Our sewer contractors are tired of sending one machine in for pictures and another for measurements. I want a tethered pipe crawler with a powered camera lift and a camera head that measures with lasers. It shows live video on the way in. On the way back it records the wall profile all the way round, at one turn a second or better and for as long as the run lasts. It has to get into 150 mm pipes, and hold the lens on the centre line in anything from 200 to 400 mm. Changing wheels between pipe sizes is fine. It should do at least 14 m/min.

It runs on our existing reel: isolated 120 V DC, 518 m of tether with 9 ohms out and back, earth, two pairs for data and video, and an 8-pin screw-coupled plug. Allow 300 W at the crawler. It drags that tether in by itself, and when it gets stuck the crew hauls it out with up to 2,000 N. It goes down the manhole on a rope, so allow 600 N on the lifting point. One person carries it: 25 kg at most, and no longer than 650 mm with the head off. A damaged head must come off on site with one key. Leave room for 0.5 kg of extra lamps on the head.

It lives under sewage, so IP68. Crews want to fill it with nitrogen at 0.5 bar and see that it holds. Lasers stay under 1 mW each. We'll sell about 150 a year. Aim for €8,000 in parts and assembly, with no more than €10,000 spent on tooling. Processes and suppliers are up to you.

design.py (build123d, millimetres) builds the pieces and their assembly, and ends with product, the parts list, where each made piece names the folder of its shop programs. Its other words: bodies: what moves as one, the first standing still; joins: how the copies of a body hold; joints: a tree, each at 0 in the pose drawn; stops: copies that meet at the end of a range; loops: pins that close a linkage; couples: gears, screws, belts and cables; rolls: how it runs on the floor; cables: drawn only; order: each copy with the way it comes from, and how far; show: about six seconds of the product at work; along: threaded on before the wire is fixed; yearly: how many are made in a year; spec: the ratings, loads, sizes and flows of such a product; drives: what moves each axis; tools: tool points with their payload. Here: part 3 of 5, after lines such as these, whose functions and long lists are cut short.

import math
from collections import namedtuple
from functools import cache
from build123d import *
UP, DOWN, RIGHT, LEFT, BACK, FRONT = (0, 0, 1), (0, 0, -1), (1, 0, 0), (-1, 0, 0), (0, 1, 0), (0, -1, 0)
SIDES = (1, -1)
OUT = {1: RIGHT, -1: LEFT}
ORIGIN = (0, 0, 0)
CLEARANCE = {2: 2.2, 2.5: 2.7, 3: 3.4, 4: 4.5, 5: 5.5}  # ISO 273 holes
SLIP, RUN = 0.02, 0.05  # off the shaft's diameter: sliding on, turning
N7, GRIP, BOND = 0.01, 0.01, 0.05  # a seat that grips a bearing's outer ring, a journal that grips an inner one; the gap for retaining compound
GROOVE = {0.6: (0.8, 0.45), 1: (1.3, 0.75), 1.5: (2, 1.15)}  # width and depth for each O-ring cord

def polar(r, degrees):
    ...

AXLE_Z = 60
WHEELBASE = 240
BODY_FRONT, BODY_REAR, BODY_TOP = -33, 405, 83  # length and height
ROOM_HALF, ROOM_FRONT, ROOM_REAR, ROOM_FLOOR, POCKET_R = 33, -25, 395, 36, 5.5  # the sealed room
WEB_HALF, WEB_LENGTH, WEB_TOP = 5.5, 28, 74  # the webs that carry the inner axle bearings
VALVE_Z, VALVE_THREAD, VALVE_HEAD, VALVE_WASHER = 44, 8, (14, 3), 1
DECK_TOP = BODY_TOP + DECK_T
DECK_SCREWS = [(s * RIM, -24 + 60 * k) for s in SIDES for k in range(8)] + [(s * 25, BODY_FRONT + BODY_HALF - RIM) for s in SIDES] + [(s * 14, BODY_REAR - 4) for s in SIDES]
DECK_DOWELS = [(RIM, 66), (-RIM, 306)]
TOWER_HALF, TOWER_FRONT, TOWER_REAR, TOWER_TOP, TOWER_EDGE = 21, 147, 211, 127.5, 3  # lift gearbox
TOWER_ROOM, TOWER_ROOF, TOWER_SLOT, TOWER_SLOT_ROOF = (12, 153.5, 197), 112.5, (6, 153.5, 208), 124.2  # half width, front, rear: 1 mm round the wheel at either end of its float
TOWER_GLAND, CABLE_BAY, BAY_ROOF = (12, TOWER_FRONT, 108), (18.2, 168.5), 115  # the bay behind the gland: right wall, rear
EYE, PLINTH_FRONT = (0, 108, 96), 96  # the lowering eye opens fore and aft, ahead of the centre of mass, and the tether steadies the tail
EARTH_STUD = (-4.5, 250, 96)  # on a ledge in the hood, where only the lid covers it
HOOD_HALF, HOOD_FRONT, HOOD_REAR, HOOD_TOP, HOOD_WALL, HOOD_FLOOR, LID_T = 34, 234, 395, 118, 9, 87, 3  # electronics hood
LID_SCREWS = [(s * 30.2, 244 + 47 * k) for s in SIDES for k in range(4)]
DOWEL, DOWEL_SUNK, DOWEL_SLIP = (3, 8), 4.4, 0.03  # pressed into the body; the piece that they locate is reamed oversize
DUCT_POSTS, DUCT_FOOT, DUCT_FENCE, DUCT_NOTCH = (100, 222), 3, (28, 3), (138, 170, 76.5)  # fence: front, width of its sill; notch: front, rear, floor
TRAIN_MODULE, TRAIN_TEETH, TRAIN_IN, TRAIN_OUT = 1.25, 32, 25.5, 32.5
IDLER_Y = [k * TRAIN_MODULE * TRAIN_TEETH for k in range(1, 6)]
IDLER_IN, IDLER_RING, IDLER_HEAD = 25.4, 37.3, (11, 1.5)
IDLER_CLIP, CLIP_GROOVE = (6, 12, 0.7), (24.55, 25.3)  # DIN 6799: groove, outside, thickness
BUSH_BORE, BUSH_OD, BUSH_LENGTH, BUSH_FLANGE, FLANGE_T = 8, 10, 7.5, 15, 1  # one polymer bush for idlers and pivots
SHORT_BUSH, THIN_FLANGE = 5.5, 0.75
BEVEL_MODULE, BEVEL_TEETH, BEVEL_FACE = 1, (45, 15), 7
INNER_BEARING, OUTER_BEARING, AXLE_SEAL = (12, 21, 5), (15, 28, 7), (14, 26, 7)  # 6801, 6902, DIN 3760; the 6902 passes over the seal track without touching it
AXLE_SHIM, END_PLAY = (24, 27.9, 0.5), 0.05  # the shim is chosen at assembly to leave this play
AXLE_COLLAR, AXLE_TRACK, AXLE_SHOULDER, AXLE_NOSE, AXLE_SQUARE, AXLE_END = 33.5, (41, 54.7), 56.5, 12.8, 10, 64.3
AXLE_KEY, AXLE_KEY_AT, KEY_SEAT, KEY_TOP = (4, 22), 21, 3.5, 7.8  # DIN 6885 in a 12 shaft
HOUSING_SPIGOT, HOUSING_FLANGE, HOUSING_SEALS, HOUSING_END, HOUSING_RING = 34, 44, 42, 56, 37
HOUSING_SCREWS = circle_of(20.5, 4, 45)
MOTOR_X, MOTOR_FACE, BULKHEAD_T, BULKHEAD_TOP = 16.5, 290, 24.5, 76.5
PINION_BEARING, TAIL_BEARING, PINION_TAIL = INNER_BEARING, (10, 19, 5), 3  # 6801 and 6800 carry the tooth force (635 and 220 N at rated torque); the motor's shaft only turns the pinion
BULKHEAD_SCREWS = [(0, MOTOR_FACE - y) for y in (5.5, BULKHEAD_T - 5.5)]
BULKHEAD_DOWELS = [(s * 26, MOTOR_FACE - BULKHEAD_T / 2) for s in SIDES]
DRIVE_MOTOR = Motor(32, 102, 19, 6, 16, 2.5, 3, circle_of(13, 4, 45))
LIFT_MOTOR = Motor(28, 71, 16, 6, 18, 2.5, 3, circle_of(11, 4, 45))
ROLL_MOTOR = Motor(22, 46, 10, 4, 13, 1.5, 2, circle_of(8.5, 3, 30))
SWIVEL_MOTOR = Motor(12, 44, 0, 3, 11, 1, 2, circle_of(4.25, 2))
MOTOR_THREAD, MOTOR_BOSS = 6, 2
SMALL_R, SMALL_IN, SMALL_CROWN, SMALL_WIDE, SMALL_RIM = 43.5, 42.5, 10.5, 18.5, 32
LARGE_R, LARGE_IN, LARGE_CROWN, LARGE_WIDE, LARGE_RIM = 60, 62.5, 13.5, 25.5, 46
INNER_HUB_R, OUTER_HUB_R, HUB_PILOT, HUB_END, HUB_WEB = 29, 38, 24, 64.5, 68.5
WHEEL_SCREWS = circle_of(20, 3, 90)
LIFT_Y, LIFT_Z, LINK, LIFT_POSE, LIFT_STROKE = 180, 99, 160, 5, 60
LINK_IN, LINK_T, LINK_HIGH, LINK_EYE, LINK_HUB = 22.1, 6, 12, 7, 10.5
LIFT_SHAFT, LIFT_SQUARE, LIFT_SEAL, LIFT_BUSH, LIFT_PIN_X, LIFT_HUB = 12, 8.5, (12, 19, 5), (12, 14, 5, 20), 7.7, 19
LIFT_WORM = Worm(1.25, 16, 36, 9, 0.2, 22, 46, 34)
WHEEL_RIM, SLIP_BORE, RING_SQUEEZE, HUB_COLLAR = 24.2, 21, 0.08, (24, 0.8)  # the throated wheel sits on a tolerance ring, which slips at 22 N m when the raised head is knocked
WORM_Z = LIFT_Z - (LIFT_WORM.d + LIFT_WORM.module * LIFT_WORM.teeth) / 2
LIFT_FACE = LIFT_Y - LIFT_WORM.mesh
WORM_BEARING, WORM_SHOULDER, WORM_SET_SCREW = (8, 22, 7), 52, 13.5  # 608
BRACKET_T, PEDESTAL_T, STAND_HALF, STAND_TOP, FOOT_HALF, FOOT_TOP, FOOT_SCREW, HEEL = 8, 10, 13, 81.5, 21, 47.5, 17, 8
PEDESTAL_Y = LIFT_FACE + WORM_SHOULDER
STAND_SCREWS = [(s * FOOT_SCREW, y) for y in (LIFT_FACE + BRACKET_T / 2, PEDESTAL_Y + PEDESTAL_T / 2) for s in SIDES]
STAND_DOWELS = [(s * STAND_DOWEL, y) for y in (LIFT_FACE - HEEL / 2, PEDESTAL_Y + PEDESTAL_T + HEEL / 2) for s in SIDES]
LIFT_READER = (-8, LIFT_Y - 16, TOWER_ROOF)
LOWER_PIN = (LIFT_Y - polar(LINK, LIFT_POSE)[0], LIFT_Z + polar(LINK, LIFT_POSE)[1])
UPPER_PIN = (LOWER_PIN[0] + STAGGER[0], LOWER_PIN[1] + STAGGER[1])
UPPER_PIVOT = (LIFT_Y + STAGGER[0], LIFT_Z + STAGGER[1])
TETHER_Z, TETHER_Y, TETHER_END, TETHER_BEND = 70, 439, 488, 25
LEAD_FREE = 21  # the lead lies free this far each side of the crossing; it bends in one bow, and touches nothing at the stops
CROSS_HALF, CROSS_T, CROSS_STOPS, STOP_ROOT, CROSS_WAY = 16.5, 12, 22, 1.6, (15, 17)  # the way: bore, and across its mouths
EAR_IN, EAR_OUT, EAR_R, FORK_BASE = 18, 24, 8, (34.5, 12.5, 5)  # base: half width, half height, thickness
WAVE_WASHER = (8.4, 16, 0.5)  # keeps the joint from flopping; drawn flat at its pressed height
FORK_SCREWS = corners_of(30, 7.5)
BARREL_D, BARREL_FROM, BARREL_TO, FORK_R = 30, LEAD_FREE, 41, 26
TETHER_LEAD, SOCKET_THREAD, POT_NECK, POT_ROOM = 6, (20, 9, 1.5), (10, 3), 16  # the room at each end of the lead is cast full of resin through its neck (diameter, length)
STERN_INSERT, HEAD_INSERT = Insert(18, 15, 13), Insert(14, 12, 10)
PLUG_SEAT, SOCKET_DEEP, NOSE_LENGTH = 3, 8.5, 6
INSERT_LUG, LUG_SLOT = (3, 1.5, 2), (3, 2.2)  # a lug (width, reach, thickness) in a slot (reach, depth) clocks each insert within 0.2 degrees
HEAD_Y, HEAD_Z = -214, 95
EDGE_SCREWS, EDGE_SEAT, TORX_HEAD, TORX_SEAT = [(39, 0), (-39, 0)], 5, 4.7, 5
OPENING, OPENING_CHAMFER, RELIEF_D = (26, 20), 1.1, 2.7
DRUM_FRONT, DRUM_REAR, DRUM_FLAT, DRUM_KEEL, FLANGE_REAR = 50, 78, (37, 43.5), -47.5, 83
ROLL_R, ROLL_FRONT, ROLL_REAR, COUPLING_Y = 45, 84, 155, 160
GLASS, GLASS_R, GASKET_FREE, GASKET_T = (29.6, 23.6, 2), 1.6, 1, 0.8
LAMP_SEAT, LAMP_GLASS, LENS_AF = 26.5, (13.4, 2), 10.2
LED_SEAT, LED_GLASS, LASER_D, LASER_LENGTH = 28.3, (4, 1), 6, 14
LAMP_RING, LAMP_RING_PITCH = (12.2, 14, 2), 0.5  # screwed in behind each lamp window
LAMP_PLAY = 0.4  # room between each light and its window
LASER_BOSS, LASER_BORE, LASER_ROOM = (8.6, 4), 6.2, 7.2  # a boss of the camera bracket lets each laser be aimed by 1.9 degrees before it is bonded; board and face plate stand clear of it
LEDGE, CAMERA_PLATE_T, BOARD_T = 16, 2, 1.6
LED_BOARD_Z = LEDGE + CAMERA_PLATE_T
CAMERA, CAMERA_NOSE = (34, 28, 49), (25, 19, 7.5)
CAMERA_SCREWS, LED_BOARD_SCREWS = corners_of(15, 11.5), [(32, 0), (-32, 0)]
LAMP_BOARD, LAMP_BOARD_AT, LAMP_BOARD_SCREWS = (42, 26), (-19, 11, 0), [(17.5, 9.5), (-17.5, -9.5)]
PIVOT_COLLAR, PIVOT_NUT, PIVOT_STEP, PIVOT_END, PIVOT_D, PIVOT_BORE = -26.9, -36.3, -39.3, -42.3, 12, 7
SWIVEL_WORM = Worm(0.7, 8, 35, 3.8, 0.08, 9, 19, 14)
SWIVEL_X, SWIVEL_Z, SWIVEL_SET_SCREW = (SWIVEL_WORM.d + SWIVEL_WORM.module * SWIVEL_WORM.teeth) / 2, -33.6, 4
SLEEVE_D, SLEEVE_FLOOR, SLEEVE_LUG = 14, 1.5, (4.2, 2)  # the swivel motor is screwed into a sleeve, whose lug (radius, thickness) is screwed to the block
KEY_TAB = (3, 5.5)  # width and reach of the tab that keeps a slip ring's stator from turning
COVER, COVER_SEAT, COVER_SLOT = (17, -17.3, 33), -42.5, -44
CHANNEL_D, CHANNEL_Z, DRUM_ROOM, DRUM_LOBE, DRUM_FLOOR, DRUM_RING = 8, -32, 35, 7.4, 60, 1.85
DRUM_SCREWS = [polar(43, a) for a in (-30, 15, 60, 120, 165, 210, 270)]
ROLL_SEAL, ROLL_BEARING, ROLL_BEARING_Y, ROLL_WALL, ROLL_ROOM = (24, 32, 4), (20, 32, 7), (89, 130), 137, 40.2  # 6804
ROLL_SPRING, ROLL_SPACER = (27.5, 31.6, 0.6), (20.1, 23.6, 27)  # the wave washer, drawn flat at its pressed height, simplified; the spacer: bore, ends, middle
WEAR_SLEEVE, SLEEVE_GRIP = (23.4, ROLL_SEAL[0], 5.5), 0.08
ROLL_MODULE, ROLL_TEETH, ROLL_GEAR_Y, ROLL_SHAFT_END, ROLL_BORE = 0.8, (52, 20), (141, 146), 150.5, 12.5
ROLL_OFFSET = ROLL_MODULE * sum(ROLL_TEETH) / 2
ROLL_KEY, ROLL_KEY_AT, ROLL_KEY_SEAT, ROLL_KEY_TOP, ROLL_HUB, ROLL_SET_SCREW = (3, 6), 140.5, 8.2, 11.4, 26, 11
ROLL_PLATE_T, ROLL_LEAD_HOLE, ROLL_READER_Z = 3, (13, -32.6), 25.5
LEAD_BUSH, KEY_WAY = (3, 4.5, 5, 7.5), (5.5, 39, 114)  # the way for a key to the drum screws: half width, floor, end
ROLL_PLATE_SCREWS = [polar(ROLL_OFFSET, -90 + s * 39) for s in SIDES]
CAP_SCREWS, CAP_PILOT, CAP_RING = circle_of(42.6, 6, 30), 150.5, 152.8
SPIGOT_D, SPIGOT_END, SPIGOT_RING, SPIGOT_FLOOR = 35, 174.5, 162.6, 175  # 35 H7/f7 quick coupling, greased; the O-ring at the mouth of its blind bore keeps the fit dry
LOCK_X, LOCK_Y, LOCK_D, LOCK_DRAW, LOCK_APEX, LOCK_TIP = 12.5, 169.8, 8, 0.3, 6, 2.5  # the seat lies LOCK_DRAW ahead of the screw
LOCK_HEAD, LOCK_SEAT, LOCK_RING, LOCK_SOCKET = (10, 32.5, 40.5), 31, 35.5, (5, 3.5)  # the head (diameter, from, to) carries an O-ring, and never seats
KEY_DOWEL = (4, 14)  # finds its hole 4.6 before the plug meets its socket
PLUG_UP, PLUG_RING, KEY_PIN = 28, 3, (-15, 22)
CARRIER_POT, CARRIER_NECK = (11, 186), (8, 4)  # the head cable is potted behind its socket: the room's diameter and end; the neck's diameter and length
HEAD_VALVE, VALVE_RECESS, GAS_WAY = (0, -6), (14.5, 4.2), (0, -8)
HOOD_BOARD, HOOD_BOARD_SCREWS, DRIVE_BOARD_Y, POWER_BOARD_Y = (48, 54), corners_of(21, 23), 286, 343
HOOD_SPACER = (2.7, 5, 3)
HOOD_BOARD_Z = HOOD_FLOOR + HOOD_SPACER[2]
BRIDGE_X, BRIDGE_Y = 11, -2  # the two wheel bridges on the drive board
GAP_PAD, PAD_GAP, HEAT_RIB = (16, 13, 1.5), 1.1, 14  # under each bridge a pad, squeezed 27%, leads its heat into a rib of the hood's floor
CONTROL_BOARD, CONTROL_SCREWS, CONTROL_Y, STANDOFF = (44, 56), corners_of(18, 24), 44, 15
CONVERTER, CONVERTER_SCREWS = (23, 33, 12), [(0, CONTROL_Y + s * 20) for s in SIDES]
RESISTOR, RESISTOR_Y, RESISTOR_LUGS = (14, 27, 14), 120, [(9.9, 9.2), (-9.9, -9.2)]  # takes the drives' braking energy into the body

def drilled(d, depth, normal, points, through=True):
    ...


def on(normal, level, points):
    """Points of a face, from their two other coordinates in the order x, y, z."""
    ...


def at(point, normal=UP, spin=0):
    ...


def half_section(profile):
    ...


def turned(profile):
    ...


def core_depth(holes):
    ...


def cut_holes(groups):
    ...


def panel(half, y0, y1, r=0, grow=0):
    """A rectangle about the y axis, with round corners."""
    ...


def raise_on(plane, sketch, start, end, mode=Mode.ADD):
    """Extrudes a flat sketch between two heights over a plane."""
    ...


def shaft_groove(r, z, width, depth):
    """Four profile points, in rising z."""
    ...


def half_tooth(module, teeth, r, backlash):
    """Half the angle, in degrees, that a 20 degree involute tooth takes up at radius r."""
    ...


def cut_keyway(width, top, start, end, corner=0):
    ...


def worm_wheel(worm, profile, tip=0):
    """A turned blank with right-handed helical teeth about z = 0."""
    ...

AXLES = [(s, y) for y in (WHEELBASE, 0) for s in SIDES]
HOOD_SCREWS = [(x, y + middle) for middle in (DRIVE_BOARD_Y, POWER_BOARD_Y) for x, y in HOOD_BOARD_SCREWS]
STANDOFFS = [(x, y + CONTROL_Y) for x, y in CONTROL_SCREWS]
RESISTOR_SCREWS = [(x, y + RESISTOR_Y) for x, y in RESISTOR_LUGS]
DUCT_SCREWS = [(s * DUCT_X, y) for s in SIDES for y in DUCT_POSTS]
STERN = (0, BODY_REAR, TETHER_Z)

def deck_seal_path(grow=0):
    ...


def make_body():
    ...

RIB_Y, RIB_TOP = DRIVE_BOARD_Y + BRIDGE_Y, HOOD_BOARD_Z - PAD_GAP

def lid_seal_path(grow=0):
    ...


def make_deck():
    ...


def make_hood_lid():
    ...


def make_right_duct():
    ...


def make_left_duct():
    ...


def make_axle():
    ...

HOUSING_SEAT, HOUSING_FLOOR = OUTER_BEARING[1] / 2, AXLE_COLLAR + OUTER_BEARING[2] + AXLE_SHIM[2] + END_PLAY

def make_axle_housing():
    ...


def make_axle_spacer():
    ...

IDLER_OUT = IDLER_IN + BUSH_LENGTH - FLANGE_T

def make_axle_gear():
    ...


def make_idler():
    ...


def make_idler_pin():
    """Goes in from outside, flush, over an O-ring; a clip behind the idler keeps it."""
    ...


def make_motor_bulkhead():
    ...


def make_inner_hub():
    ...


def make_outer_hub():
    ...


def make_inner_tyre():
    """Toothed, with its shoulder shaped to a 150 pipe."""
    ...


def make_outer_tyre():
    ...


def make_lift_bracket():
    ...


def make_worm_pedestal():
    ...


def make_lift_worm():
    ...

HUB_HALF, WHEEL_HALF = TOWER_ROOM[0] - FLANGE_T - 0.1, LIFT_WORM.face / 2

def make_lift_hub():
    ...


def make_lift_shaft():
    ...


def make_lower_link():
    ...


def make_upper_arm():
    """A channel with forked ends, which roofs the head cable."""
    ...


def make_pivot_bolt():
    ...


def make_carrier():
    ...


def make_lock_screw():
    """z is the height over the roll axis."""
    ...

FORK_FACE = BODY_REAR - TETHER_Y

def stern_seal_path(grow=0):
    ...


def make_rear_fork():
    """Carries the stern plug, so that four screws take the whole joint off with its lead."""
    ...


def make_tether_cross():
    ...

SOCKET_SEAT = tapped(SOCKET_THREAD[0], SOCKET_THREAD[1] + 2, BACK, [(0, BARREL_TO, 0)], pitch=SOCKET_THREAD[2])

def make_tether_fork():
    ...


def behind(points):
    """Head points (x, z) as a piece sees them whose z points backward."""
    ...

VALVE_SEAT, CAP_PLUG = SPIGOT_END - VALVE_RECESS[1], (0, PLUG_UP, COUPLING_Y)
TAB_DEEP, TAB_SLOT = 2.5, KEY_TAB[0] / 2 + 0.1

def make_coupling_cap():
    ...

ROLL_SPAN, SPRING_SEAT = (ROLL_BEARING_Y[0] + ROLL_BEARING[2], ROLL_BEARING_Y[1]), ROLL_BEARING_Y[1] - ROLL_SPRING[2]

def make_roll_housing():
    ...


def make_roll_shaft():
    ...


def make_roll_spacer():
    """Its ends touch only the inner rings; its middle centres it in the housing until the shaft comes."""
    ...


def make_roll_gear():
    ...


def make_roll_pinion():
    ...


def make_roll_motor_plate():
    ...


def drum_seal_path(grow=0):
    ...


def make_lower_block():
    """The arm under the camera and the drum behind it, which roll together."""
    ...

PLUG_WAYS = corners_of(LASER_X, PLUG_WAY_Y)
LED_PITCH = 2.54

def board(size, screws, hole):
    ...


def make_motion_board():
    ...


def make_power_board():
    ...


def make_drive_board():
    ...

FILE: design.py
def make_control_board():
    return board(CONTROL_BOARD, CONTROL_SCREWS, 3.2)


# ================================================================ bought parts
def cut_socket(flats, top, depth):
    with BuildSketch() as hexagon:
        RegularPolygon(flats / 2, 6, major_radius=False)
    raise_on(Plane.XY, hexagon.sketch, top - depth, top, Mode.SUBTRACT)


def hexagon_at(flats, start, end):
    with BuildSketch() as hexagon:
        RegularPolygon(flats / 2, 6, major_radius=False)
    raise_on(Plane.XY, hexagon.sketch, start, end)


def socket_screw(d, length, head, flats, depth):
    with BuildPart() as screw:
        revolve(half_section([(0, -length), (d / 2, -length, 0.12 * d), *head, (0, head[-1][1])]), Axis.Z)
        cut_socket(flats, head[-1][1], depth)
    return screw.part


@cache
def make_cap_screw(d, length):
    """ISO 4762"""
    head, flats = {2: (3.8, 1.5), 2.5: (4.5, 2), 3: (5.5, 2.5), 4: (7, 3), 5: (8.5, 4)}[d]
    return socket_screw(d, length, [(d / 2, 0), (head / 2, 0), (head / 2, d, 0.1 * d)], flats, 0.55 * d)


@cache
def make_button_screw(d, length):
    """ISO 7380"""
    head, flats = {5: (9.5, 3), 6: (10.5, 4)}[d]
    return socket_screw(d, length, [(d / 2, 0), (head / 2, 0), (head / 2, 0.08 * d), (0.62 * flats, 0.55 * d, 0, 0.95 * d)], flats, 0.35 * d)


@cache
def make_sunk_screw(d, length):
    """ISO 10642"""
    return socket_screw(d, length, [(d / 2, -0.62 * d), (1.12 * d, 0)], 2, 0.44 * d)


@cache
def make_set_screw(d, length):
    """ISO 4026"""
    return socket_screw(d, length, [(d / 2, 0)], {2: 0.9, 3: 1.5}[d], 0.39 * length)


@cache
def make_torx_screw(d, length):
    """ISO 14581"""
    head, star = {2: (3.8, 1.75), 2.5: (TORX_HEAD, 2.4)}[d]
    with BuildPart() as screw:
        revolve(half_section([(0, -length), (d / 2, -length, 0.12 * d), (d / 2, (d - head) / 2 - 0.15), (head / 2, -0.15), (head / 2, 0), (0, 0)]), Axis.Z)
        with BuildSketch():
            Circle(star / 2)
            with PolarLocations(0.55 * star, 6):
                Circle(0.19 * star, mode=Mode.SUBTRACT)
        extrude(amount=-0.36 * d, mode=Mode.SUBTRACT)
    return screw.part


def make_ring(bore, outside, width):
    """Washers, gaskets and encoder rings."""
    return turned([(bore / 2, 0), (outside / 2, 0), (outside / 2, width), (bore / 2, width)])


def make_disc(d, thickness):
    return turned([(0, 0), (d / 2, 0), (d / 2, thickness), (0, thickness)])


def make_pin(d, length):
    return turned([(0, 0), (d / 2, 0, 0.1 * d), (d / 2, length, 0.1 * d), (0, length)])


def make_spring_pin(d, length):
    """ISO 8752, from z = 0 downward, with its slot toward -y."""
    with BuildPart() as pin:
        with Locations((0, 0, -length / 2)):
            Cylinder(d / 2, length)
            chamfer(pin.edges().filter_by(GeomType.CIRCLE), 0.75, 0.1 * d)
            Cylinder(0.3 * d, length, mode=Mode.SUBTRACT)
        with Locations((0, -d / 2, -length / 2)):
            Box(0.12 * d, d, length, mode=Mode.SUBTRACT)
    return pin.part


def make_bearing(bore, outside, width):
    """Outer and inner ring."""
    race = (bore + 0.32 * (outside - bore)) / 2
    return (turned([(race + 0.25, 0), (outside / 2, 0, 0.3), (outside / 2, width, 0.3), (race + 0.25, width)]),
            turned([(bore / 2, 0, 0.2), (race, 0), (race, width), (bore / 2, width, 0.2)]))


def make_lip_seal(bore, outside, width):
    """The air side lies on z = 0."""
    r, room = bore / 2, (outside - bore) / 2
    section = [(0.93, 0), (1, 0.1), (1, 0.9), (0.93, 1), (0.76, 1), (0.72, 0.28), (0.42, 0.28), (0.42, 0.9), (0.26, 0.92), (0, 0.72), (0.25, 0.28), (0.27, 0)]
    return turned([(r + a * room, b * width) for a, b in section])


def make_twin_seal(bore, outside, width):
    """Two lips back to back: one holds the gas in, the other keeps water and grit out."""
    r, room = bore / 2, (outside - bore) / 2
    half = [(1, 0.9), (0.93, 1), (0.76, 1), (0.72, 0.6), (0.42, 0.6), (0.42, 0.95), (0.26, 0.97), (0, 0.8), (0.25, 0.55)]
    return turned([(r + a * room, b * width) for a, b in half + [(a, 1 - b) for a, b in half[::-1]]])


def make_bush(bore, outside, length, flange, thickness=FLANGE_T):
    """The flange stands on z = 0, the body goes down."""
    return turned([(bore / 2, thickness - length), (outside / 2, thickness - length, 0.4), (outside / 2, 0), (flange / 2, 0), (flange / 2, thickness), (bore / 2, thickness, 0.3)])


def make_potting():
    """Bonds to the fork, the socket's back and the lead's sheath, and buries the terminals and the cut ends of the cores."""
    lead, core, neck, floor, back = TETHER_LEAD / 2, (SOCKET_SEAT.d - SOCKET_SEAT.size) / 2, BARREL_FROM + POT_NECK[1], BARREL_TO - core_depth(SOCKET_SEAT), BARREL_TO - SOCKET_THREAD[1]
    return turned([(lead, BARREL_FROM), (POT_NECK[0] / 2, BARREL_FROM), (POT_NECK[0] / 2, neck), (POT_ROOM / 2, neck), (POT_ROOM / 2, floor), (core, floor), (core, back), (lead, back)])


def make_plug_potting(cable, room, neck, start, end):
    """The same behind an insert, from its back to the end of the neck (diameter, length)."""
    return turned([(cable / 2, start), (room / 2, start), (room / 2, end - neck[1]), (neck[0] / 2, end - neck[1]), (neck[0] / 2, end), (cable / 2, end)])


def make_e_clip(groove, outside, thickness):
    """DIN 6799, open toward +x."""
    with BuildPart() as clip:
        with BuildSketch():
            Circle(outside / 2)
            Circle(groove / 2, mode=Mode.SUBTRACT)
            Rectangle(outside, 0.87 * groove, align=(Align.MIN, Align.CENTER), mode=Mode.SUBTRACT)
        extrude(amount=thickness)
    return clip.part


TERMINAL_PALM, TERMINAL_TUBE, TERMINAL_END = (8, 1.6), 4.2, 14


def make_ring_terminal():
    """For an M4 stud; the wire leaves along +x."""
    (wide, thick), neck = TERMINAL_PALM, TERMINAL_END / 2
    with BuildPart() as terminal:
        with BuildSketch():
            Circle(wide / 2)
            Rectangle(wide / 2 + 0.1, wide, align=(Align.MIN, Align.CENTER))
            Circle(4.3 / 2, mode=Mode.SUBTRACT)
        extrude(amount=thick)
        for x, w, h, r in ((wide / 2, wide, thick, 0.3), (neck, TERMINAL_TUBE, TERMINAL_TUBE, TERMINAL_TUBE / 2 - 0.02)):
            with BuildSketch(Plane.YZ.offset(x)):
                with Locations((0, h / 2)):
                    RectangleRounded(w, h, r)
        loft()
        with Locations(at((neck, 0, TERMINAL_TUBE / 2), RIGHT)):
            add(make_ring(2.6, TERMINAL_TUBE, TERMINAL_END - neck))
    return terminal.part


def make_o_ring(bore, cord):
    with BuildPart() as ring:
        Torus((bore + cord) / 2, cord / 2)
    return ring.part


def make_laid_o_ring(path, cord):
    """An O-ring as it lies in a shaped groove."""
    line = path.face().outer_wire()
    with BuildPart() as ring:
        with BuildSketch(Plane(line @ 0, z_dir=line % 0)):
            Circle(cord / 2)
        sweep(path=line)
    return ring.part


def make_key(width, length):
    """DIN 6885 A, lying along z with its underside on x = 0."""
    with BuildPart() as key:
        with BuildSketch(Plane.YZ):
            SlotOverall(length, width, rotation=90)
        extrude(amount=width)
    return key.part


def make_motor(motor):
    """Case and output shaft of a planetary gearmotor; the flat looks along +y."""
    r, gear, nose = motor.d / 2, -0.4 * motor.length, [(motor.boss / 2, 0), (motor.boss / 2, MOTOR_BOSS, 0.3), (motor.shaft / 2 + 0.05, MOTOR_BOSS)] if motor.boss else [(motor.shaft / 2 + 0.05, 0)]
    with BuildPart() as case:
        revolve(half_section([(0, -motor.length), (r - 1, -motor.length, 0.5), (r - 1, -0.9 * motor.length), (r - 0.2, -0.9 * motor.length), (r - 0.2, gear), (r, gear), (r, 0, 0.3), *nose,
                              (motor.shaft / 2 + 0.05, -6), (0, -6)]), Axis.Z)
        if motor.holes:
            cut_holes([drilled(motor.screw, MOTOR_THREAD, UP, on(UP, 0, motor.holes), False)])
    with BuildPart() as shaft:
        revolve(half_section([(0, -5.9), (motor.shaft / 2 - 0.005, -5.9), (motor.shaft / 2 - 0.005, motor.reach, 0.3), (0, motor.reach)]), Axis.Z)
        raise_on(Plane.XY, panel(motor.shaft, motor.flat, motor.shaft), 2.5, motor.reach, Mode.SUBTRACT)
    return case.part, shaft.part


def bevel_gear(teeth, mate, apex, inside):
    """Straight teeth that run toward (0, 0, apex); inside: the profile from the toe round the hub to the heel."""
    cone, m = math.atan2(teeth, mate), BEVEL_MODULE
    pitch, normal = Vector(m * teeth / 2, 0, -m * mate / 2), Vector(math.cos(cone), 0, math.sin(cone))
    toe, back = 1 - BEVEL_FACE / pitch.length, m * teeth / 2 / math.cos(cone)
    rim = lambda f, v: (f * (pitch + normal * v).X, apex + f * (pitch + normal * v).Z)
    flank = [polar(back + v * m, 90 * m / back - half_tooth(m, 2 * back / m, back + v * m, 0.1)) for v in (-1.25, -0.5, 0, 0.55, 1.15)]
    gap = [pitch + normal * (a - back) + Vector(0, s * b, 0) for s in SIDES for a, b in flank[::s]]
    cut = Solid.make_loft([Wire.make_polygon([p * f + Vector(0, 0, apex) for p in gap]) for f in (toe - 0.03, 1.03)], ruled=True)
    with BuildPart() as gear:
        revolve(half_section([rim(1, -2 * m), rim(1, m), rim(toe, m), rim(toe, -2 * m), *inside]), Axis.Z)
        with PolarLocations(0, teeth, 180 / teeth):
            add(cut, mode=Mode.SUBTRACT)
    return gear.part


def make_lift_wheel():
    """Throated round the worm: 270 MPa on the flanks at rated torque. Its enveloping flanks are drawn as a helix"""
    with BuildPart() as wheel:
        add(worm_wheel(LIFT_WORM, [(SLIP_BORE / 2, -WHEEL_HALF, 0.3), (WHEEL_RIM, -WHEEL_HALF), (WHEEL_RIM, WHEEL_HALF), (SLIP_BORE / 2, WHEEL_HALF, 0.5)], WHEEL_RIM))
        Torus(LIFT_Z - WORM_Z, LIFT_WORM.d / 2 - LIFT_WORM.module, mode=Mode.SUBTRACT)
    return wheel.part


def make_bevel_wheel():
    with BuildPart() as wheel:
        add(bevel_gear(*BEVEL_TEETH, MOTOR_X, [(9.5, 9.8), (9.5, TRAIN_IN, 0.3), (6, TRAIN_IN, 0.4), (6, WEB_HALF, 0.3), (7.25, WEB_HALF), (7.25, WEB_HALF + 0.6), (21, WEB_HALF + 0.6)]))
        cut_keyway(AXLE_KEY[0], KEY_TOP, WEB_HALF, TRAIN_IN)
    return wheel.part


def make_bevel_pinion():
    """With a shank for its two bearings; z is the distance from the motor's face."""
    bore, floor, seat, tail, step = DRIVE_MOTOR.shaft / 2, DRIVE_MOTOR.reach + 0.5, (PINION_BEARING[0] + GRIP) / 2, (TAIL_BEARING[0] + GRIP) / 2, PINION_TAIL + TAIL_BEARING[2]
    inside = [(0, MOTOR_FACE - WHEELBASE - 16.3), (0, floor), (bore, floor), (bore, PINION_TAIL, 0.3), (tail, PINION_TAIL, 0.3), (tail, step), (seat - 0.1, step),
              (seat - 0.1, BULKHEAD_T - PINION_BEARING[2] - 0.5), (seat, BULKHEAD_T - PINION_BEARING[2]), (seat, BULKHEAD_T), (seat + 1, BULKHEAD_T), (seat + 1, BULKHEAD_T + 1)]
    with BuildPart() as pinion:
        add(bevel_gear(*BEVEL_TEETH[::-1], MOTOR_FACE - WHEELBASE, inside))
        raise_on(Plane.XY, panel(2, DRIVE_MOTOR.flat + SLIP, 3.2), PINION_TAIL + 0.3, floor)  # the flat of the D-bore carries the torque
    return pinion.part


GLAND_HIGH, HEAD_LEAD = 19, 4


def make_gland(cable):
    """M12 x 1.5, closed on its cable; the O-ring under its shoulder is part of it."""
    with BuildPart() as gland:
        hexagon_at(14, 0, 4.6)
        hexagon_at(14, 5.6, 12)
        revolve(half_section([(0, -6), (6, -6, 0.7), (6, 12), (6.7, 12), (6.7, 14), (4.4, GLAND_HIGH, 0, 6), (0, GLAND_HIGH)]), Axis.Z)
        Cylinder(cable / 2 + 0.05, 3 * GLAND_HIGH, mode=Mode.SUBTRACT)
    return gland.part


def make_filling_valve():
    """M10 x 1, with the outside of a DIN 908 plug; the filling needle opens the core at the bottom of its socket."""
    return socket_screw(10, VALVE_THREAD, [(5, 0), (VALVE_HEAD[0] / 2, 0), (VALVE_HEAD[0] / 2, VALVE_HEAD[1], 0.5)], 5, 5)


def make_lowering_eye():
    with BuildPart() as eye:
        revolve(half_section([(0, -8), (3, -8, 0.6), (3, 0), (8.5, 0), (8.5, 3), (5, 5), (0, 5)]), Axis.Z)
        with Locations(at((0, 0, 16), BACK)):
            Torus(10.5, 3)
    return eye.part


def make_round_nut(thread, outside, high):
    with BuildPart() as nut:
        revolve(half_section([(thread / 2, 0), (outside / 2, 0, 0.3), (outside / 2, high, 0.3), (thread / 2, high)]), Axis.Z)
        with Locations((0, 0, high)):
            Box(outside + 1, 1.6, 1.6, mode=Mode.SUBTRACT)
    return nut.part


def make_disc_spring():
    """As pressed between the clutch nut and the wheel."""
    high = SWIVEL_Z - SWIVEL_WORM.face / 2 - PIVOT_NUT
    return turned([(6.1, 0), (11, high - 0.6), (11, high), (6.1, 0.6)])


def make_standoff():
    with BuildPart() as standoff:
        hexagon_at(5.5, 0, STANDOFF)
        revolve(half_section([(0, -6), (1.5, -6, 0.3), (1.5, 0), (0, 0)]), Axis.Z)
        cut_holes([drilled(3, 7, UP, [(0, 0, STANDOFF)], False)])
    return standoff.part


def make_converter():
    with BuildPart() as converter:
        raise_on(Plane.XY, panel(CONVERTER[0] / 2, -24, 24, 2), 0, 2)
        raise_on(Plane.XY, panel(CONVERTER[0] / 2, -CONVERTER[1] / 2, CONVERTER[1] / 2, 1), 2, CONVERTER[2])
        cut_holes([drilled(CLEARANCE[3], 2, UP, [(x, y - CONTROL_Y, 2) for x, y in CONVERTER_SCREWS])])
    return converter.part


def make_brake_resistor():
    with BuildPart() as resistor:
        raise_on(Plane.XY, panel(RESISTOR[0], -RESISTOR[1] / 2, RESISTOR[1] / 2, 2), 0, 2)
        raise_on(Plane.XY, panel(RESISTOR[0] / 2, -RESISTOR[1] / 2, RESISTOR[1] / 2), 2, RESISTOR[2])
        cut_holes([drilled(CLEARANCE[3], 2, UP, on(UP, 2, RESISTOR_LUGS))])
    return resistor.part


def make_reader(width, start, end, high, screw=True):
    """An encoder's read head, with its screw at the origin."""
    with BuildPart() as reader:
        raise_on(Plane.XY, panel(width / 2, start, end, 0.8), 0, high)
        if screw:
            cut_holes([drilled(CLEARANCE[2], high, UP, [(0, 0, high)])])
    return reader.part


def make_roll_slip_ring():
    """The capsule that turns with the shaft, and the spindle whose tab stands in the cap."""
    capsule, spindle = (ROLL_BORE - BOND) / 2, (8 - RUN) / 2
    with BuildPart() as stator:
        revolve(half_section([(0, 138.1), (2.5, 138.1), (2.5, ROLL_SHAFT_END + 0.1), (spindle, ROLL_SHAFT_END + 0.1), (spindle, ROLL_REAR + 4, 0.4), (0, ROLL_REAR + 4)]), Axis.Z)
        raise_on(Plane(ORIGIN, FRONT, UP), panel(KEY_TAB[0] / 2, 0, KEY_TAB[1] + 1), ROLL_REAR, ROLL_REAR + TAB_DEEP)
    return turned([(0, 128), (capsule, 128, 0.4), (capsule, ROLL_SHAFT_END), (2.55, ROLL_SHAFT_END), (2.55, 138), (0, 138)]), stator.part


def make_swivel_slip_ring():
    """The cap that turns with the pivot, and the capsule whose tab stands in the cover."""
    cap, capsule = (PIVOT_BORE - BOND) / 2, (6.5 - RUN) / 2
    with BuildPart() as stator:
        revolve(half_section([(0, COVER_SLOT), (capsule, COVER_SLOT, 0.3), (capsule, -26.1), (2.05, -26.1), (2.05, -32.1), (0, -32.1)]), Axis.Z)
        raise_on(Plane.XY, panel(KEY_TAB[0] / 2, 0, KEY_TAB[1] - 0.9), COVER_SLOT, COVER_SEAT - 0.1)
    return turned([(0, -32), (2, -32), (2, -26), (cap, -26), (cap, -21, 0.4), (0, -21)]), stator.part


PLUG_TAIL = 9  # the coupling's plug reaches this far into the head, where its cores leave sideways


def add_lug(insert, start):
    raise_on(Plane.XY, panel((INSERT_LUG[0] - RUN) / 2, insert.d / 2 - 1, insert.d / 2 + INSERT_LUG[1]), start, start + INSERT_LUG[2])


def make_plug_insert(insert, tail=PLUG_SEAT, ring=0):
    """Its nose stands on z = 0, with a groove for an O-ring at the height ring; its lug looks along +y."""
    r, way, nose = (insert.d - BOND) / 2, insert.way / 2 - 0.2, insert.nose / 2
    back = [(0, -tail), (way, -tail, 0.4), (way, -PLUG_SEAT)] if tail > PLUG_SEAT else [(0, -PLUG_SEAT)]
    groove = shaft_groove(nose, ring, GROOVE[1][0], 0.7) if ring else []
    with BuildPart() as plug:
        revolve(half_section([*back, (r, -PLUG_SEAT, 0.3), (r, 0), (nose, 0), *groove, (nose, NOSE_LENGTH, 0.5), (0, NOSE_LENGTH)]), Axis.Z)
        add_lug(insert, -INSERT_LUG[2])
    return plug.part


def make_socket_insert(insert):
    """As it stands over its plug."""
    r, hollow, gap = (insert.d - BOND) / 2, insert.nose / 2 + RUN, 0.1
    with BuildPart() as socket:
        revolve(half_section([(hollow, gap, 0.4), (r, gap), (r, SOCKET_DEEP, 0.3), (0, SOCKET_DEEP), (0, NOSE_LENGTH + gap), (hollow, NOSE_LENGTH + gap)]), Axis.Z)
        add_lug(insert, gap)
    return socket.part


def make_tether_socket():
    high = TETHER_END - TETHER_Y - BARREL_TO
    with BuildPart() as socket:
        hexagon_at(24, 0, 2.5)
        revolve(half_section([(0, -SOCKET_THREAD[1]), (SOCKET_THREAD[0] / 2, -SOCKET_THREAD[1], 0.7), (SOCKET_THREAD[0] / 2, high, 0.6), (8, high), (8, 3), (0, 3)]), Axis.Z)
        with Locations((0, 0, 3)):
            with PolarLocations(5, 8):
                Cylinder(0.75, 4, align=(Align.CENTER, Align.CENTER, Align.MIN))
    return socket.part

CAMERA_FRONT = LEDGE + CAMERA_NOSE[2]
CAMERA_BOSSES = [(LAMP_BOARD_AT[0], v, -LAMP_BOARD_AT[1] + u) for u, v in LAMP_BOARD_SCREWS]


def make_camera():
    """The zoom block with its stepped lens hood, and the front lens."""
    with BuildPart() as camera:
        raise_on(Plane.XY, panel(CAMERA[0] / 2, -CAMERA[1] / 2, CAMERA[1] / 2, 1.5), LEDGE - CAMERA[2], LEDGE)
        raise_on(Plane.XY, panel(CAMERA_NOSE[0] / 2, -CAMERA_NOSE[1] / 2, CAMERA_NOSE[1] / 2, 2), LEDGE, CAMERA_FRONT)
        raise_on(Plane.XY, panel(11.4, -8.2, 8.2, 1.2), CAMERA_FRONT - 1, CAMERA_FRONT, Mode.SUBTRACT)
        with BuildSketch(Plane.XY.offset(CAMERA_FRONT - 1)):
            Circle(10.4)
            Rectangle(30, 16.4, mode=Mode.INTERSECT)
        extrude(amount=-0.8, mode=Mode.SUBTRACT)
        for k, r in enumerate((8, 6.6, 5)):
            cut_holes([drilled(2 * r, 2.6 + 0.9 * k, UP, [(0, 0, CAMERA_FRONT)], False)])
        with Locations(*[at(p, RIGHT) for p in CAMERA_BOSSES]):
            Cylinder(2.2, 3, align=(Align.CENTER, Align.CENTER, Align.MIN))
        cut_holes([drilled(2, 5, UP, on(UP, LEDGE, CAMERA_SCREWS), False), drilled(2, 5, LEFT, CAMERA_BOSSES, False)])
    seat = CAMERA_FRONT - 4.4
    return camera.part, turned([(0, seat), (4.95, seat), (4.95, seat + 0.5), (0, seat + 1.6, 0, 11.7)])


def make_window():
    with BuildPart() as window:
        raise_on(Plane.XY, panel(GLASS[0] / 2, -GLASS[1] / 2, GLASS[1] / 2, GLASS_R), 0, GLASS[2])
    return window.part


def make_window_gasket():
    """Drawn at its free thickness."""
    with BuildPart() as gasket:
        raise_on(Plane.XY, panel(GLASS[0] / 2, -GLASS[1] / 2, GLASS[1] / 2, GLASS_R), 0, GASKET_FREE)
        raise_on(Plane.XY, panel(OPENING[0] / 2, -OPENING[1] / 2, OPENING[1] / 2, GLASS_R), 0, GASKET_FREE, Mode.SUBTRACT)
    return gasket.part


BOARD_FACE = LED_BOARD_Z + BOARD_T


def make_lamp_lens():
    with BuildPart() as lens:
        hexagon_at(LENS_AF, BOARD_FACE, LAMP_SEAT - LAMP_GLASS[1] - LAMP_PLAY)
        cut_holes([drilled(6.5, 2.6, DOWN, [(0, 0, BOARD_FACE)], False)])
    return lens.part


def make_lamp_ring():
    """Bears on the window's rim; its slots take a tube key."""
    with BuildPart() as ring:
        add(make_ring(*LAMP_RING))
        Box(LAMP_RING[1] + 1, 1, 1.2, mode=Mode.SUBTRACT)
    return ring.part


def with_pins(profile):
    """A lamp with two pins that reach through the LED board."""
    with BuildPart() as lamp:
        revolve(half_section(profile), Axis.Z)
        with BuildSketch(Plane.XY.offset(profile[0][1])):
            with GridLocations(LED_PITCH, 1, 2, 1):
                Circle(0.3)
        extrude(amount=LED_BOARD_Z - 1 - profile[0][1])
    return lamp.part


def make_led():
    top = LED_SEAT - LED_GLASS[1] - LAMP_PLAY
    return with_pins([(0, top - 4.6), (1.9, top - 4.6), (1.9, top - 3.6), (1.5, top - 3.6), (1.5, top - 1.5), (0, top, 0, 1.5)])


LASER_BACK = LEDGE - LASER_BOSS[1]


def make_laser():
    top = LASER_BACK + LASER_LENGTH
    return turned([(0, LASER_BACK), (LASER_D / 2, LASER_BACK, 0.3), (LASER_D / 2, top, 0.3), (1.2, top), (1.2, top - 1), (0, top - 1)])


def make_gap_pad():
    """Drawn at its free thickness."""
    with BuildPart() as pad:
        Box(*GAP_PAD)
    return pad.part


def make_desiccant():
    with BuildPart() as sachet:
        raise_on(Plane.YZ, panel(15, -10, 10, 3), 0, 6)
    return sachet.part


# ================================================================ where the plugs stand on the boards
SOCKETS = {
    "power": {"tether": (-12, 21.3), "feed": (12, 21.3), "converter": (-11, -20), "drive": (1.5, -20), "control": (19, -11), "signals": (19, 0.5)},
    "drive": {"supply": (0, 20.6), "left": (-11, 10.3), "right": (11, 10.3), "lift": (-13.5, -23.2), "control": (7.5, -23), "resistor": (-17.5, -13)},
    "control": {"power": (17.5, 14), "drive": (17.5, -6), "head": (7.5, 2), "encoder": (-18, 13)},
    "motion": {"slip ring": (0, 0), "encoder": (11, -16), "camera": (0, -16), "motor": (-11, -16)},
    "lamp": {"slip ring": (7.8, -7.8), "lamps": (7, 8.5), "camera": (-16.4, 3)},
    "led": {"lamps": PLUG_WAYS[1], "right laser": PLUG_WAYS[3], "left laser": PLUG_WAYS[2]}}
HEAD = Pos(0, HEAD_Y, HEAD_Z)
FACING, BEHIND = HEAD * at(ORIGIN, FRONT), HEAD * at(ORIGIN, BACK)
BOARD_AT = {"power": Pos(0, POWER_BOARD_Y, HOOD_BOARD_Z), "drive": Pos(0, DRIVE_BOARD_Y, HOOD_BOARD_Z), "control": Pos(0, CONTROL_Y, ROOM_FLOOR + STANDOFF),
            "motion": BEHIND * Pos(0, 0, DRUM_FLOOR), "lamp": HEAD * at(LAMP_BOARD_AT, LEFT), "led": FACING * Pos(0, 0, LED_BOARD_Z)}
WHEELS = [at((0, y, AXLE_Z), OUT[s]) for s, y in AXLES]
IDLERS = [at((0, y, AXLE_Z), OUT[s], 180 / TRAIN_TEETH * ((k + 1) % 2)) for s in SIDES for k, y in enumerate(IDLER_Y)]
MOTORS = [at((s * MOTOR_X, MOTOR_FACE, AXLE_Z), FRONT) for s in SIDES]
LIFT_DRIVE, LIFT_AXLE = at((0, LIFT_FACE, WORM_Z), BACK), at((0, LIFT_Y, LIFT_Z), RIGHT, -LIFT_POSE)
ROLL_DRIVE, SWIVEL_DRIVE = BEHIND * Pos(0, -ROLL_OFFSET, ROLL_WALL), HEAD * at((SWIVEL_X, SWIVEL_WORM.mesh, SWIVEL_Z), FRONT)
PINION_TURN, TETHER = Rot(0, 0, 180 / ROLL_TEETH[1]), Pos(0, TETHER_Y, TETHER_Z)
IN_SLEEVE, LOCK = SWIVEL_DRIVE * Pos(0, 0, -SLEEVE_FLOOR), HEAD * Pos(LOCK_X, LOCK_Y, 0)
COUPLING, STERN_PLUG, EARTH = BEHIND * Pos(CAP_PLUG), at(STERN, FRONT, -90), at(EARTH_STUD, UP, 90)
LINK_PIVOTS = [(s, pivot) for pivot in (LOWER_PIN, UPPER_PIN, UPPER_PIVOT) for s in SIDES]
VALVES = [at((0, BODY_FRONT, VALVE_Z), FRONT), BEHIND * Pos(*HEAD_VALVE, VALVE_SEAT)]
TETHER_PIVOTS = [(RIGHT, LEFT), (LEFT, RIGHT), (UP, DOWN), (DOWN, UP)]


def along(way, distance):
    return tuple(distance * c for c in way)


def spots(frame, level, points, normal=UP):
    return [frame * at(p, normal) for p in on(normal, level, points)]


if __name__ == "__main__":
    pos = Pos(0, 0, 0)
    drive_motor, drive_shaft = make_motor(DRIVE_MOTOR)
    lift_motor, lift_motor_shaft = make_motor(LIFT_MOTOR)
    roll_motor, roll_motor_shaft = make_motor(ROLL_MOTOR)
    swivel_motor, swivel_motor_shaft = make_motor(SWIVEL_MOTOR)
    inner_bearing, outer_bearing, worm_bearing = make_bearing(*INNER_BEARING), make_bearing(*OUTER_BEARING), make_bearing(*WORM_BEARING)
    roll_bearing, pinion_bearing, tail_bearing = make_bearing(*ROLL_BEARING), make_bearing(*PINION_BEARING), make_bearing(*TAIL_BEARING)
    roll_slip_ring, swivel_slip_ring, (camera, camera_lens) = make_roll_slip_ring(), make_swivel_slip_ring(), make_camera()
    axle, axle_housing, axle_spacer, axle_gear, idler, idler_pin = make_axle(), make_axle_housing(), make_axle_spacer(), make_axle_gear(), make_idler(), make_idler_pin()
    inner_hub, outer_hub, inner_tyre, outer_tyre = make_inner_hub(), make_outer_hub(), make_inner_tyre(), make_outer_tyre()
    bevel_wheel, bevel_pinion, lower_link, pivot_bolt = make_bevel_wheel(), make_bevel_pinion(), make_lower_link(), make_pivot_bolt()
    bush, lift_bush = make_bush(BUSH_BORE, BUSH_OD, BUSH_LENGTH, BUSH_FLANGE), make_bush(*LIFT_BUSH)
    short_bush, wave_washer, idler_clip, valve = make_bush(BUSH_BORE, BUSH_OD, SHORT_BUSH, BUSH_FLANGE), make_ring(*WAVE_WASHER), make_e_clip(*IDLER_CLIP), make_filling_valve()
    axle_seal, lift_seal, axle_key, standoff = make_lip_seal(*AXLE_SEAL), make_twin_seal(*LIFT_SEAL), make_key(*AXLE_KEY), make_standoff()
    lamp_lens, led, laser, lamp_glass, small_glass = make_lamp_lens(), make_led(), make_laser(), make_disc(*LAMP_GLASS), make_disc(*LED_GLASS)
    assembly = Compound(children=[
        pos * make_body(),  # Body
        pos * make_deck(),  # Deck
        Pos(0, 0, HOOD_TOP) * make_hood_lid(),  # Hood lid
        Pos(0, 0, BODY_TOP - GROOVE[1.5][1] / 2) * make_laid_o_ring(deck_seal_path(), 1.5),  # Deck seal
        Pos(0, 0, HOOD_TOP - GROOVE[1.5][1] / 2) * make_laid_o_ring(lid_seal_path(), 1.5),  # Lid seal
        *[p * make_cap_screw(3, 10) for p in spots(pos, DECK_TOP, DECK_SCREWS)],  # Deck screw
        *[p * make_pin(*DOWEL) for p in spots(pos, BODY_TOP - DOWEL_SUNK, DECK_DOWELS)],  # Deck dowel
        *[p * make_pin(*DOWEL) for p in spots(pos, ROOM_FLOOR - DOWEL_SUNK, BULKHEAD_DOWELS + STAND_DOWELS)],  # Floor dowel
        *[p * make_sunk_screw(3, 8) for p in spots(pos, HOOD_TOP + LID_T, LID_SCREWS)],  # Lid screw
        *[p * make_ring(10.1, 13.5, VALVE_WASHER) for p in VALVES],  # Valve washer
        *[p * Pos(0, 0, VALVE_WASHER) * valve for p in VALVES],  # Filling valve
        at(EYE) * make_lowering_eye(),  # Lowering eye
        at(TOWER_GLAND, FRONT) * make_gland(HEAD_LEAD),  # Gland
        STERN_PLUG * make_socket_insert(STERN_INSERT),  # Stern socket
        pos * make_right_duct(),  # Right duct
        pos * make_left_duct(),  # Left duct
        *[p * make_cap_screw(3, 8) for p in spots(pos, ROOM_FLOOR + DUCT_FOOT, DUCT_SCREWS)],  # Duct screw

        *[w * axle for w in WHEELS],  # Axle
        *[w * Pos(KEY_SEAT, 0, AXLE_KEY_AT) * axle_key for w in WHEELS],  # Axle key
        *[w * axle_gear for w in WHEELS],  # Axle gear
        *[w * bevel_wheel for w in WHEELS[:2]],  # Bevel wheel
        *[w * axle_spacer for w in WHEELS[2:]],  # Axle spacer
        *[w * Pos(0, 0, WEB_HALF - INNER_BEARING[2]) * inner_bearing[0] for w in WHEELS],  # Web bearing outer
        *[w * Pos(0, 0, WEB_HALF - INNER_BEARING[2]) * inner_bearing[1] for w in WHEELS],  # Web bearing inner
        *[w * Pos(0, 0, AXLE_COLLAR) * outer_bearing[0] for w in WHEELS],  # Axle bearing outer
        *[w * Pos(0, 0, AXLE_COLLAR) * outer_bearing[1] for w in WHEELS],  # Axle bearing inner
        *[w * Pos(0, 0, HOUSING_FLOOR - AXLE_SHIM[2]) * make_ring(*AXLE_SHIM) for w in WHEELS],  # Axle shim
        *[w * axle_housing for w in WHEELS],  # Axle housing
        *[w * Pos(0, 0, HOUSING_RING) * make_o_ring(31.5, 1.5) for w in WHEELS],  # Housing seal
        *[w * at((0, 0, HOUSING_SEALS + AXLE_SEAL[2]), way) * axle_seal for way in (DOWN, UP) for w in WHEELS],  # Axle seal
        *[p * make_cap_screw(3, 8) for w in WHEELS for p in spots(w, HOUSING_FLANGE, HOUSING_SCREWS)],  # Housing screw
        *[p * idler for p in IDLERS],  # Idler
        *[p * Pos(0, 0, IDLER_OUT) * bush for p in IDLERS],  # Idler bush
        *[p * idler_pin for p in IDLERS],  # Idler pin
        *[p * Pos(0, 0, IDLER_RING) * make_o_ring(6.5, 1) for p in IDLERS],  # Idler pin seal
        *[at((s * (CLIP_GROOVE[0] + 0.02), y, AXLE_Z), OUT[s], -90) * idler_clip for s in SIDES for y in IDLER_Y],  # Idler clip
        pos * make_motor_bulkhead(),  # Motor bulkhead
        *[p * make_cap_screw(4, 45) for p in spots(pos, BULKHEAD_TOP, BULKHEAD_SCREWS)],  # Bulkhead screw
        *[m * drive_motor for m in MOTORS],  # Drive motor
        *[m * drive_shaft for m in MOTORS],  # Drive motor shaft
        *[m * bevel_pinion for m in MOTORS],  # Bevel pinion
        *[p * make_cap_screw(3, 30) for m in MOTORS for p in spots(m, BULKHEAD_T, DRIVE_MOTOR.holes)],  # Drive motor screw
        *[m * Pos(0, 0, BULKHEAD_T - PINION_BEARING[2]) * pinion_bearing[0] for m in MOTORS],  # Pinion bearing outer
        *[m * Pos(0, 0, BULKHEAD_T - PINION_BEARING[2]) * pinion_bearing[1] for m in MOTORS],  # Pinion bearing inner
        *[m * Pos(0, 0, PINION_TAIL) * tail_bearing[0] for m in MOTORS],  # Tail bearing outer
        *[m * Pos(0, 0, PINION_TAIL) * tail_bearing[1] for m in MOTORS],  # Tail bearing inner

        *[w * inner_hub for w in WHEELS],  # Inner hub
        *[w * Pos(0, 0, SMALL_IN) * inner_tyre for w in WHEELS],  # Inner tyre
        *[w * outer_hub for w in WHEELS],  # Outer hub
        *[w * Pos(0, 0, LARGE_IN) * outer_tyre for w in WHEELS],  # Outer tyre
        *[w * Pos(0, 0, HUB_END) * make_ring(6.4, 18, 1.6) for w in WHEELS],  # Wheel washer
        *[w * Pos(0, 0, HUB_END + 1.6) * make_button_screw(6, 12) for w in WHEELS],  # Wheel bolt
        *[p * make_cap_screw(5, 12) for w in WHEELS for p in spots(w, HUB_WEB, WHEEL_SCREWS)],  # Wheel screw

        Pos(0, LIFT_FACE, 0) * make_lift_bracket(),  # Lift bracket
        Pos(0, PEDESTAL_Y, 0) * make_worm_pedestal(),  # Worm pedestal
        *[p * make_cap_screw(4, 16) for p in spots(pos, FOOT_TOP, STAND_SCREWS)],  # Stand screw
        LIFT_DRIVE * lift_motor,  # Lift motor
        LIFT_DRIVE * lift_motor_shaft,  # Lift motor shaft
        *[p * make_cap_screw(3, 12) for p in spots(LIFT_DRIVE, BRACKET_T, LIFT_MOTOR.holes)],  # Lift motor screw
        LIFT_DRIVE * Pos(0, 0, BRACKET_T) * short_bush,  # Thrust bush
        LIFT_DRIVE * make_lift_worm(),  # Lift worm
        LIFT_DRIVE * at((0, LIFT_MOTOR.flat + 4, WORM_SET_SCREW), BACK) * make_set_screw(3, 4),  # Lift set screw
        LIFT_DRIVE * Pos(0, 0, WORM_SHOULDER) * worm_bearing[0],  # Worm bearing outer
        LIFT_DRIVE * Pos(0, 0, WORM_SHOULDER) * worm_bearing[1],  # Worm bearing inner
        LIFT_AXLE * make_lift_wheel(),  # Lift wheel
        LIFT_AXLE * Pos(0, 0, -WHEEL_HALF) * make_ring(LIFT_HUB - RING_SQUEEZE, SLIP_BORE + RING_SQUEEZE, LIFT_WORM.face),  # Tolerance ring
        LIFT_AXLE * make_lift_hub(),  # Lift hub
        LIFT_AXLE * make_lift_shaft(),  # Lift shaft
        LIFT_AXLE * at((0, 9, LIFT_PIN_X), BACK, 90) * make_spring_pin(4, 18),  # Lift pin
        LIFT_AXLE * Pos(0, 0, -WHEEL_HALF - 4.1) * make_ring(LIFT_HUB + BOND, 24, 4),  # Lift encoder ring
        at(LIFT_READER, DOWN) * make_reader(5, -3.5, 3, 16),  # Lift encoder
        at(LIFT_READER, DOWN) * Pos(0, 0, 16) * make_cap_screw(2, 20),  # Lift encoder screw
        *[at((s * TOWER_ROOM[0], LIFT_Y, LIFT_Z), OUT[-s]) * lift_bush for s in SIDES],  # Lift bush
        *[at((s * TOWER_HALF, LIFT_Y, LIFT_Z), OUT[-s]) * lift_seal for s in SIDES],  # Lift seal
        *[at((s * (LINK_IN + LINK_T), LIFT_Y, LIFT_Z), OUT[-s], spin) * lower_link for s, spin in zip(SIDES, (180 + LIFT_POSE, -LIFT_POSE))],  # Lower link
        *[at((s * (LINK_IN + LINK_T), LIFT_Y, LIFT_Z), OUT[s]) * make_ring(5.3, 15, 1) for s in SIDES],  # Link washer
        *[at((s * (LINK_IN + LINK_T + 1), LIFT_Y, LIFT_Z), OUT[s]) * make_button_screw(5, 10) for s in SIDES],  # Link screw
        at((0, *UPPER_PIVOT), RIGHT, -LIFT_POSE) * make_upper_arm(),  # Upper arm
        *[at((s * LINK_IN, *pivot), OUT[-s]) * bush for s, pivot in LINK_PIVOTS],  # Pivot bush
        *[TETHER * at(along(out, EAR_IN), back) * short_bush for out, back in TETHER_PIVOTS],  # Tether bush
        *[TETHER * at(along(out, CROSS_HALF), out) * wave_washer for out, _ in TETHER_PIVOTS],  # Wave washer
        *[at((s * TOWER_HALF, *pivot), OUT[s]) * pivot_bolt for s, pivot in LINK_PIVOTS],  # Pivot bolt
        *[TETHER * at(along(out, CROSS_HALF), out) * pivot_bolt for out, _ in TETHER_PIVOTS],  # Pivot bolt
        HEAD * make_carrier(),  # Carrier
        LOCK * make_lock_screw(),  # Lock screw
        LOCK * Pos(0, 0, LOCK_RING) * make_o_ring(8.5, 1),  # Lock seal
        COUPLING * make_socket_insert(HEAD_INSERT),  # Coupling socket
        COUPLING * make_plug_potting(HEAD_LEAD, CARRIER_POT[0], CARRIER_NECK, SOCKET_DEEP, CARRIER_POT[1] - COUPLING_Y),  # Carrier potting

        TETHER * make_rear_fork(),  # Rear fork
        *[p * make_cap_screw(4, 10) for p in spots(TETHER, FORK_FACE + FORK_BASE[2], FORK_SCREWS, BACK)],  # Fork screw
        at(STERN, BACK) * Pos(0, 0, GROOVE[1][1] / 2) * make_laid_o_ring(stern_seal_path(), 1),  # Stern seal
        STERN_PLUG * make_plug_insert(STERN_INSERT),  # Stern plug
        at(STERN, BACK) * make_plug_potting(TETHER_LEAD, STERN_INSERT.way, POT_NECK, PLUG_SEAT, -LEAD_FREE - FORK_FACE),  # Stern potting
        TETHER * make_tether_cross(),  # Tether cross
        TETHER * make_tether_fork(),  # Tether fork
        TETHER * at(ORIGIN, BACK) * make_potting(),  # Socket potting
        TETHER * at((0, BARREL_TO, 0), BACK) * make_tether_socket(),  # Tether socket

        Pos(0, CONTROL_Y, ROOM_FLOOR) * make_converter(),  # Converter
        *[p * make_cap_screw(3, 6) for p in spots(pos, ROOM_FLOOR + 2, CONVERTER_SCREWS)],  # Converter screw
        Pos(0, RESISTOR_Y, ROOM_FLOOR) * make_brake_resistor(),  # Brake resistor
        *[p * make_cap_screw(3, 6) for p in spots(pos, ROOM_FLOOR + 2, RESISTOR_SCREWS)],  # Resistor screw
        EARTH * make_ring_terminal(),  # Earth terminal
        EARTH * Pos(0, 0, TERMINAL_PALM[1]) * make_ring(4.3, 8, 0.5),  # Earth washer
        EARTH * Pos(0, 0, TERMINAL_PALM[1] + 0.5) * make_ring(4.1, 7, 1.2),  # Earth lock washer
        EARTH * Pos(0, 0, TERMINAL_PALM[1] + 1.7) * make_cap_screw(4, 8),  # Earth screw
        *[p * standoff for p in spots(pos, ROOM_FLOOR, STANDOFFS)],  # Standoff
        BOARD_AT["control"] * make_control_board(),  # Control board
        *[p * make_cap_screw(3, 6) for p in spots(BOARD_AT["control"], BOARD_T, CONTROL_SCREWS)],  # Control board screw
        BOARD_AT["power"] * make_power_board(),  # Power board

        BOARD_AT["drive"] * make_drive_board(),  # Drive board
        *[p * make_ring(*HOOD_SPACER) for p in spots(pos, HOOD_FLOOR, HOOD_SCREWS)],  # Board spacer
        *[Pos(s * BRIDGE_X, RIB_Y, RIB_TOP + PAD_GAP / 2) * make_gap_pad() for s in SIDES],  # Gap pad
        *[p * make_cap_screw(2.5, 8) for p in spots(pos, HOOD_BOARD_Z + BOARD_T, HOOD_SCREWS)],  # Hood board screw

        BEHIND * make_coupling_cap(),  # Coupling cap
        BEHIND * Pos(0, 0, CAP_RING) * make_o_ring(78, 1.5),  # Cap seal
        BEHIND * Pos(0, 0, SPIGOT_RING) * make_o_ring(32.5, 1.5),  # Spigot seal
        *[p * make_cap_screw(2.5, 10) for p in spots(BEHIND, COUPLING_Y, CAP_SCREWS)],  # Cap screw
        COUPLING * make_plug_insert(HEAD_INSERT, PLUG_TAIL, PLUG_RING),  # Coupling plug
        COUPLING * Pos(0, 0, PLUG_RING) * make_o_ring(8.5, 1),  # Plug seal
        BEHIND * Pos(*behind([KEY_PIN])[0], COUPLING_Y - 3.4) * make_pin(*KEY_DOWEL),  # Coupling dowel
        BEHIND * make_roll_housing(),  # Roll housing
        BEHIND * Pos(0, 0, ROLL_FRONT + 0.5) * make_twin_seal(*ROLL_SEAL),  # Roll seal
        *[BEHIND * Pos(0, 0, y) * roll_bearing[0] for y in ROLL_BEARING_Y],  # Roll bearing outer
        *[BEHIND * Pos(0, 0, y) * roll_bearing[1] for y in ROLL_BEARING_Y],  # Roll bearing inner
        BEHIND * make_roll_spacer(),  # Roll spacer
        BEHIND * Pos(0, 0, SPRING_SEAT) * make_ring(*ROLL_SPRING),  # Roll wave washer
        BEHIND * Pos(0, 0, ROLL_WALL) * make_roll_motor_plate(),  # Roll motor plate
        BEHIND * Pos(*ROLL_LEAD_HOLE, ROLL_WALL + ROLL_PLATE_T) * make_bush(*LEAD_BUSH, THIN_FLANGE),  # Roll grommet
        *[p * make_cap_screw(3, 8) for p in spots(BEHIND, ROLL_WALL + ROLL_PLATE_T, ROLL_PLATE_SCREWS)],  # Roll plate screw
        ROLL_DRIVE * roll_motor,  # Roll motor
        ROLL_DRIVE * PINION_TURN * roll_motor_shaft,  # Roll motor shaft
        *[p * make_torx_screw(2, 6) for p in spots(ROLL_DRIVE, ROLL_PLATE_T - 0.2, ROLL_MOTOR.holes)],  # Roll motor screw
        ROLL_DRIVE * PINION_TURN * make_roll_pinion(),  # Roll pinion
        ROLL_DRIVE * PINION_TURN * at((0, ROLL_MOTOR.flat + 3, ROLL_SET_SCREW), BACK) * make_set_screw(2, 3),  # Roll set screw
        BEHIND * Pos(0, ROLL_READER_Z, ROLL_WALL) * make_reader(6, -9.5, 3, 3),  # Roll encoder
        BEHIND * Pos(0, ROLL_READER_Z, ROLL_WALL + 3) * make_cap_screw(2, 6),  # Roll encoder screw
        BEHIND * make_roll_shaft(),  # Roll shaft
        BEHIND * Pos(0, 0, FLANGE_REAR) * make_ring(WEAR_SLEEVE[0] - SLEEVE_GRIP, *WEAR_SLEEVE[1:]),  # Wear sleeve
        BEHIND * Pos(ROLL_KEY_SEAT, 0, ROLL_KEY_AT) * make_key(*ROLL_KEY),  # Roll key
        BEHIND * make_roll_gear(),  # Roll gear
        BEHIND * Pos(0, 0, ROLL_WALL + 0.7) * make_ring(ROLL_HUB + BOND, 31, 3),  # Roll encoder ring
        BEHIND * Pos(0, 0, ROLL_GEAR_Y[1]) * make_round_nut(20, 28, 4),  # Roll nut
        BEHIND * roll_slip_ring[0],  # Roll slip ring rotor
        BEHIND * roll_slip_ring[1],  # Roll slip ring stator
        *[p * make_sunk_screw(3, 10) for p in spots(BEHIND, FLANGE_REAR, DRUM_SCREWS)],  # Drum screw
        BEHIND * Pos(0, 0, DRUM_REAR - GROOVE[1.5][1] / 2) * make_laid_o_ring(drum_seal_path(), 1.5),  # Drum seal

        HEAD * make_lower_block(),  # Lower block
        BOARD_AT["motion"] * make_motion_board(),  # Motion board
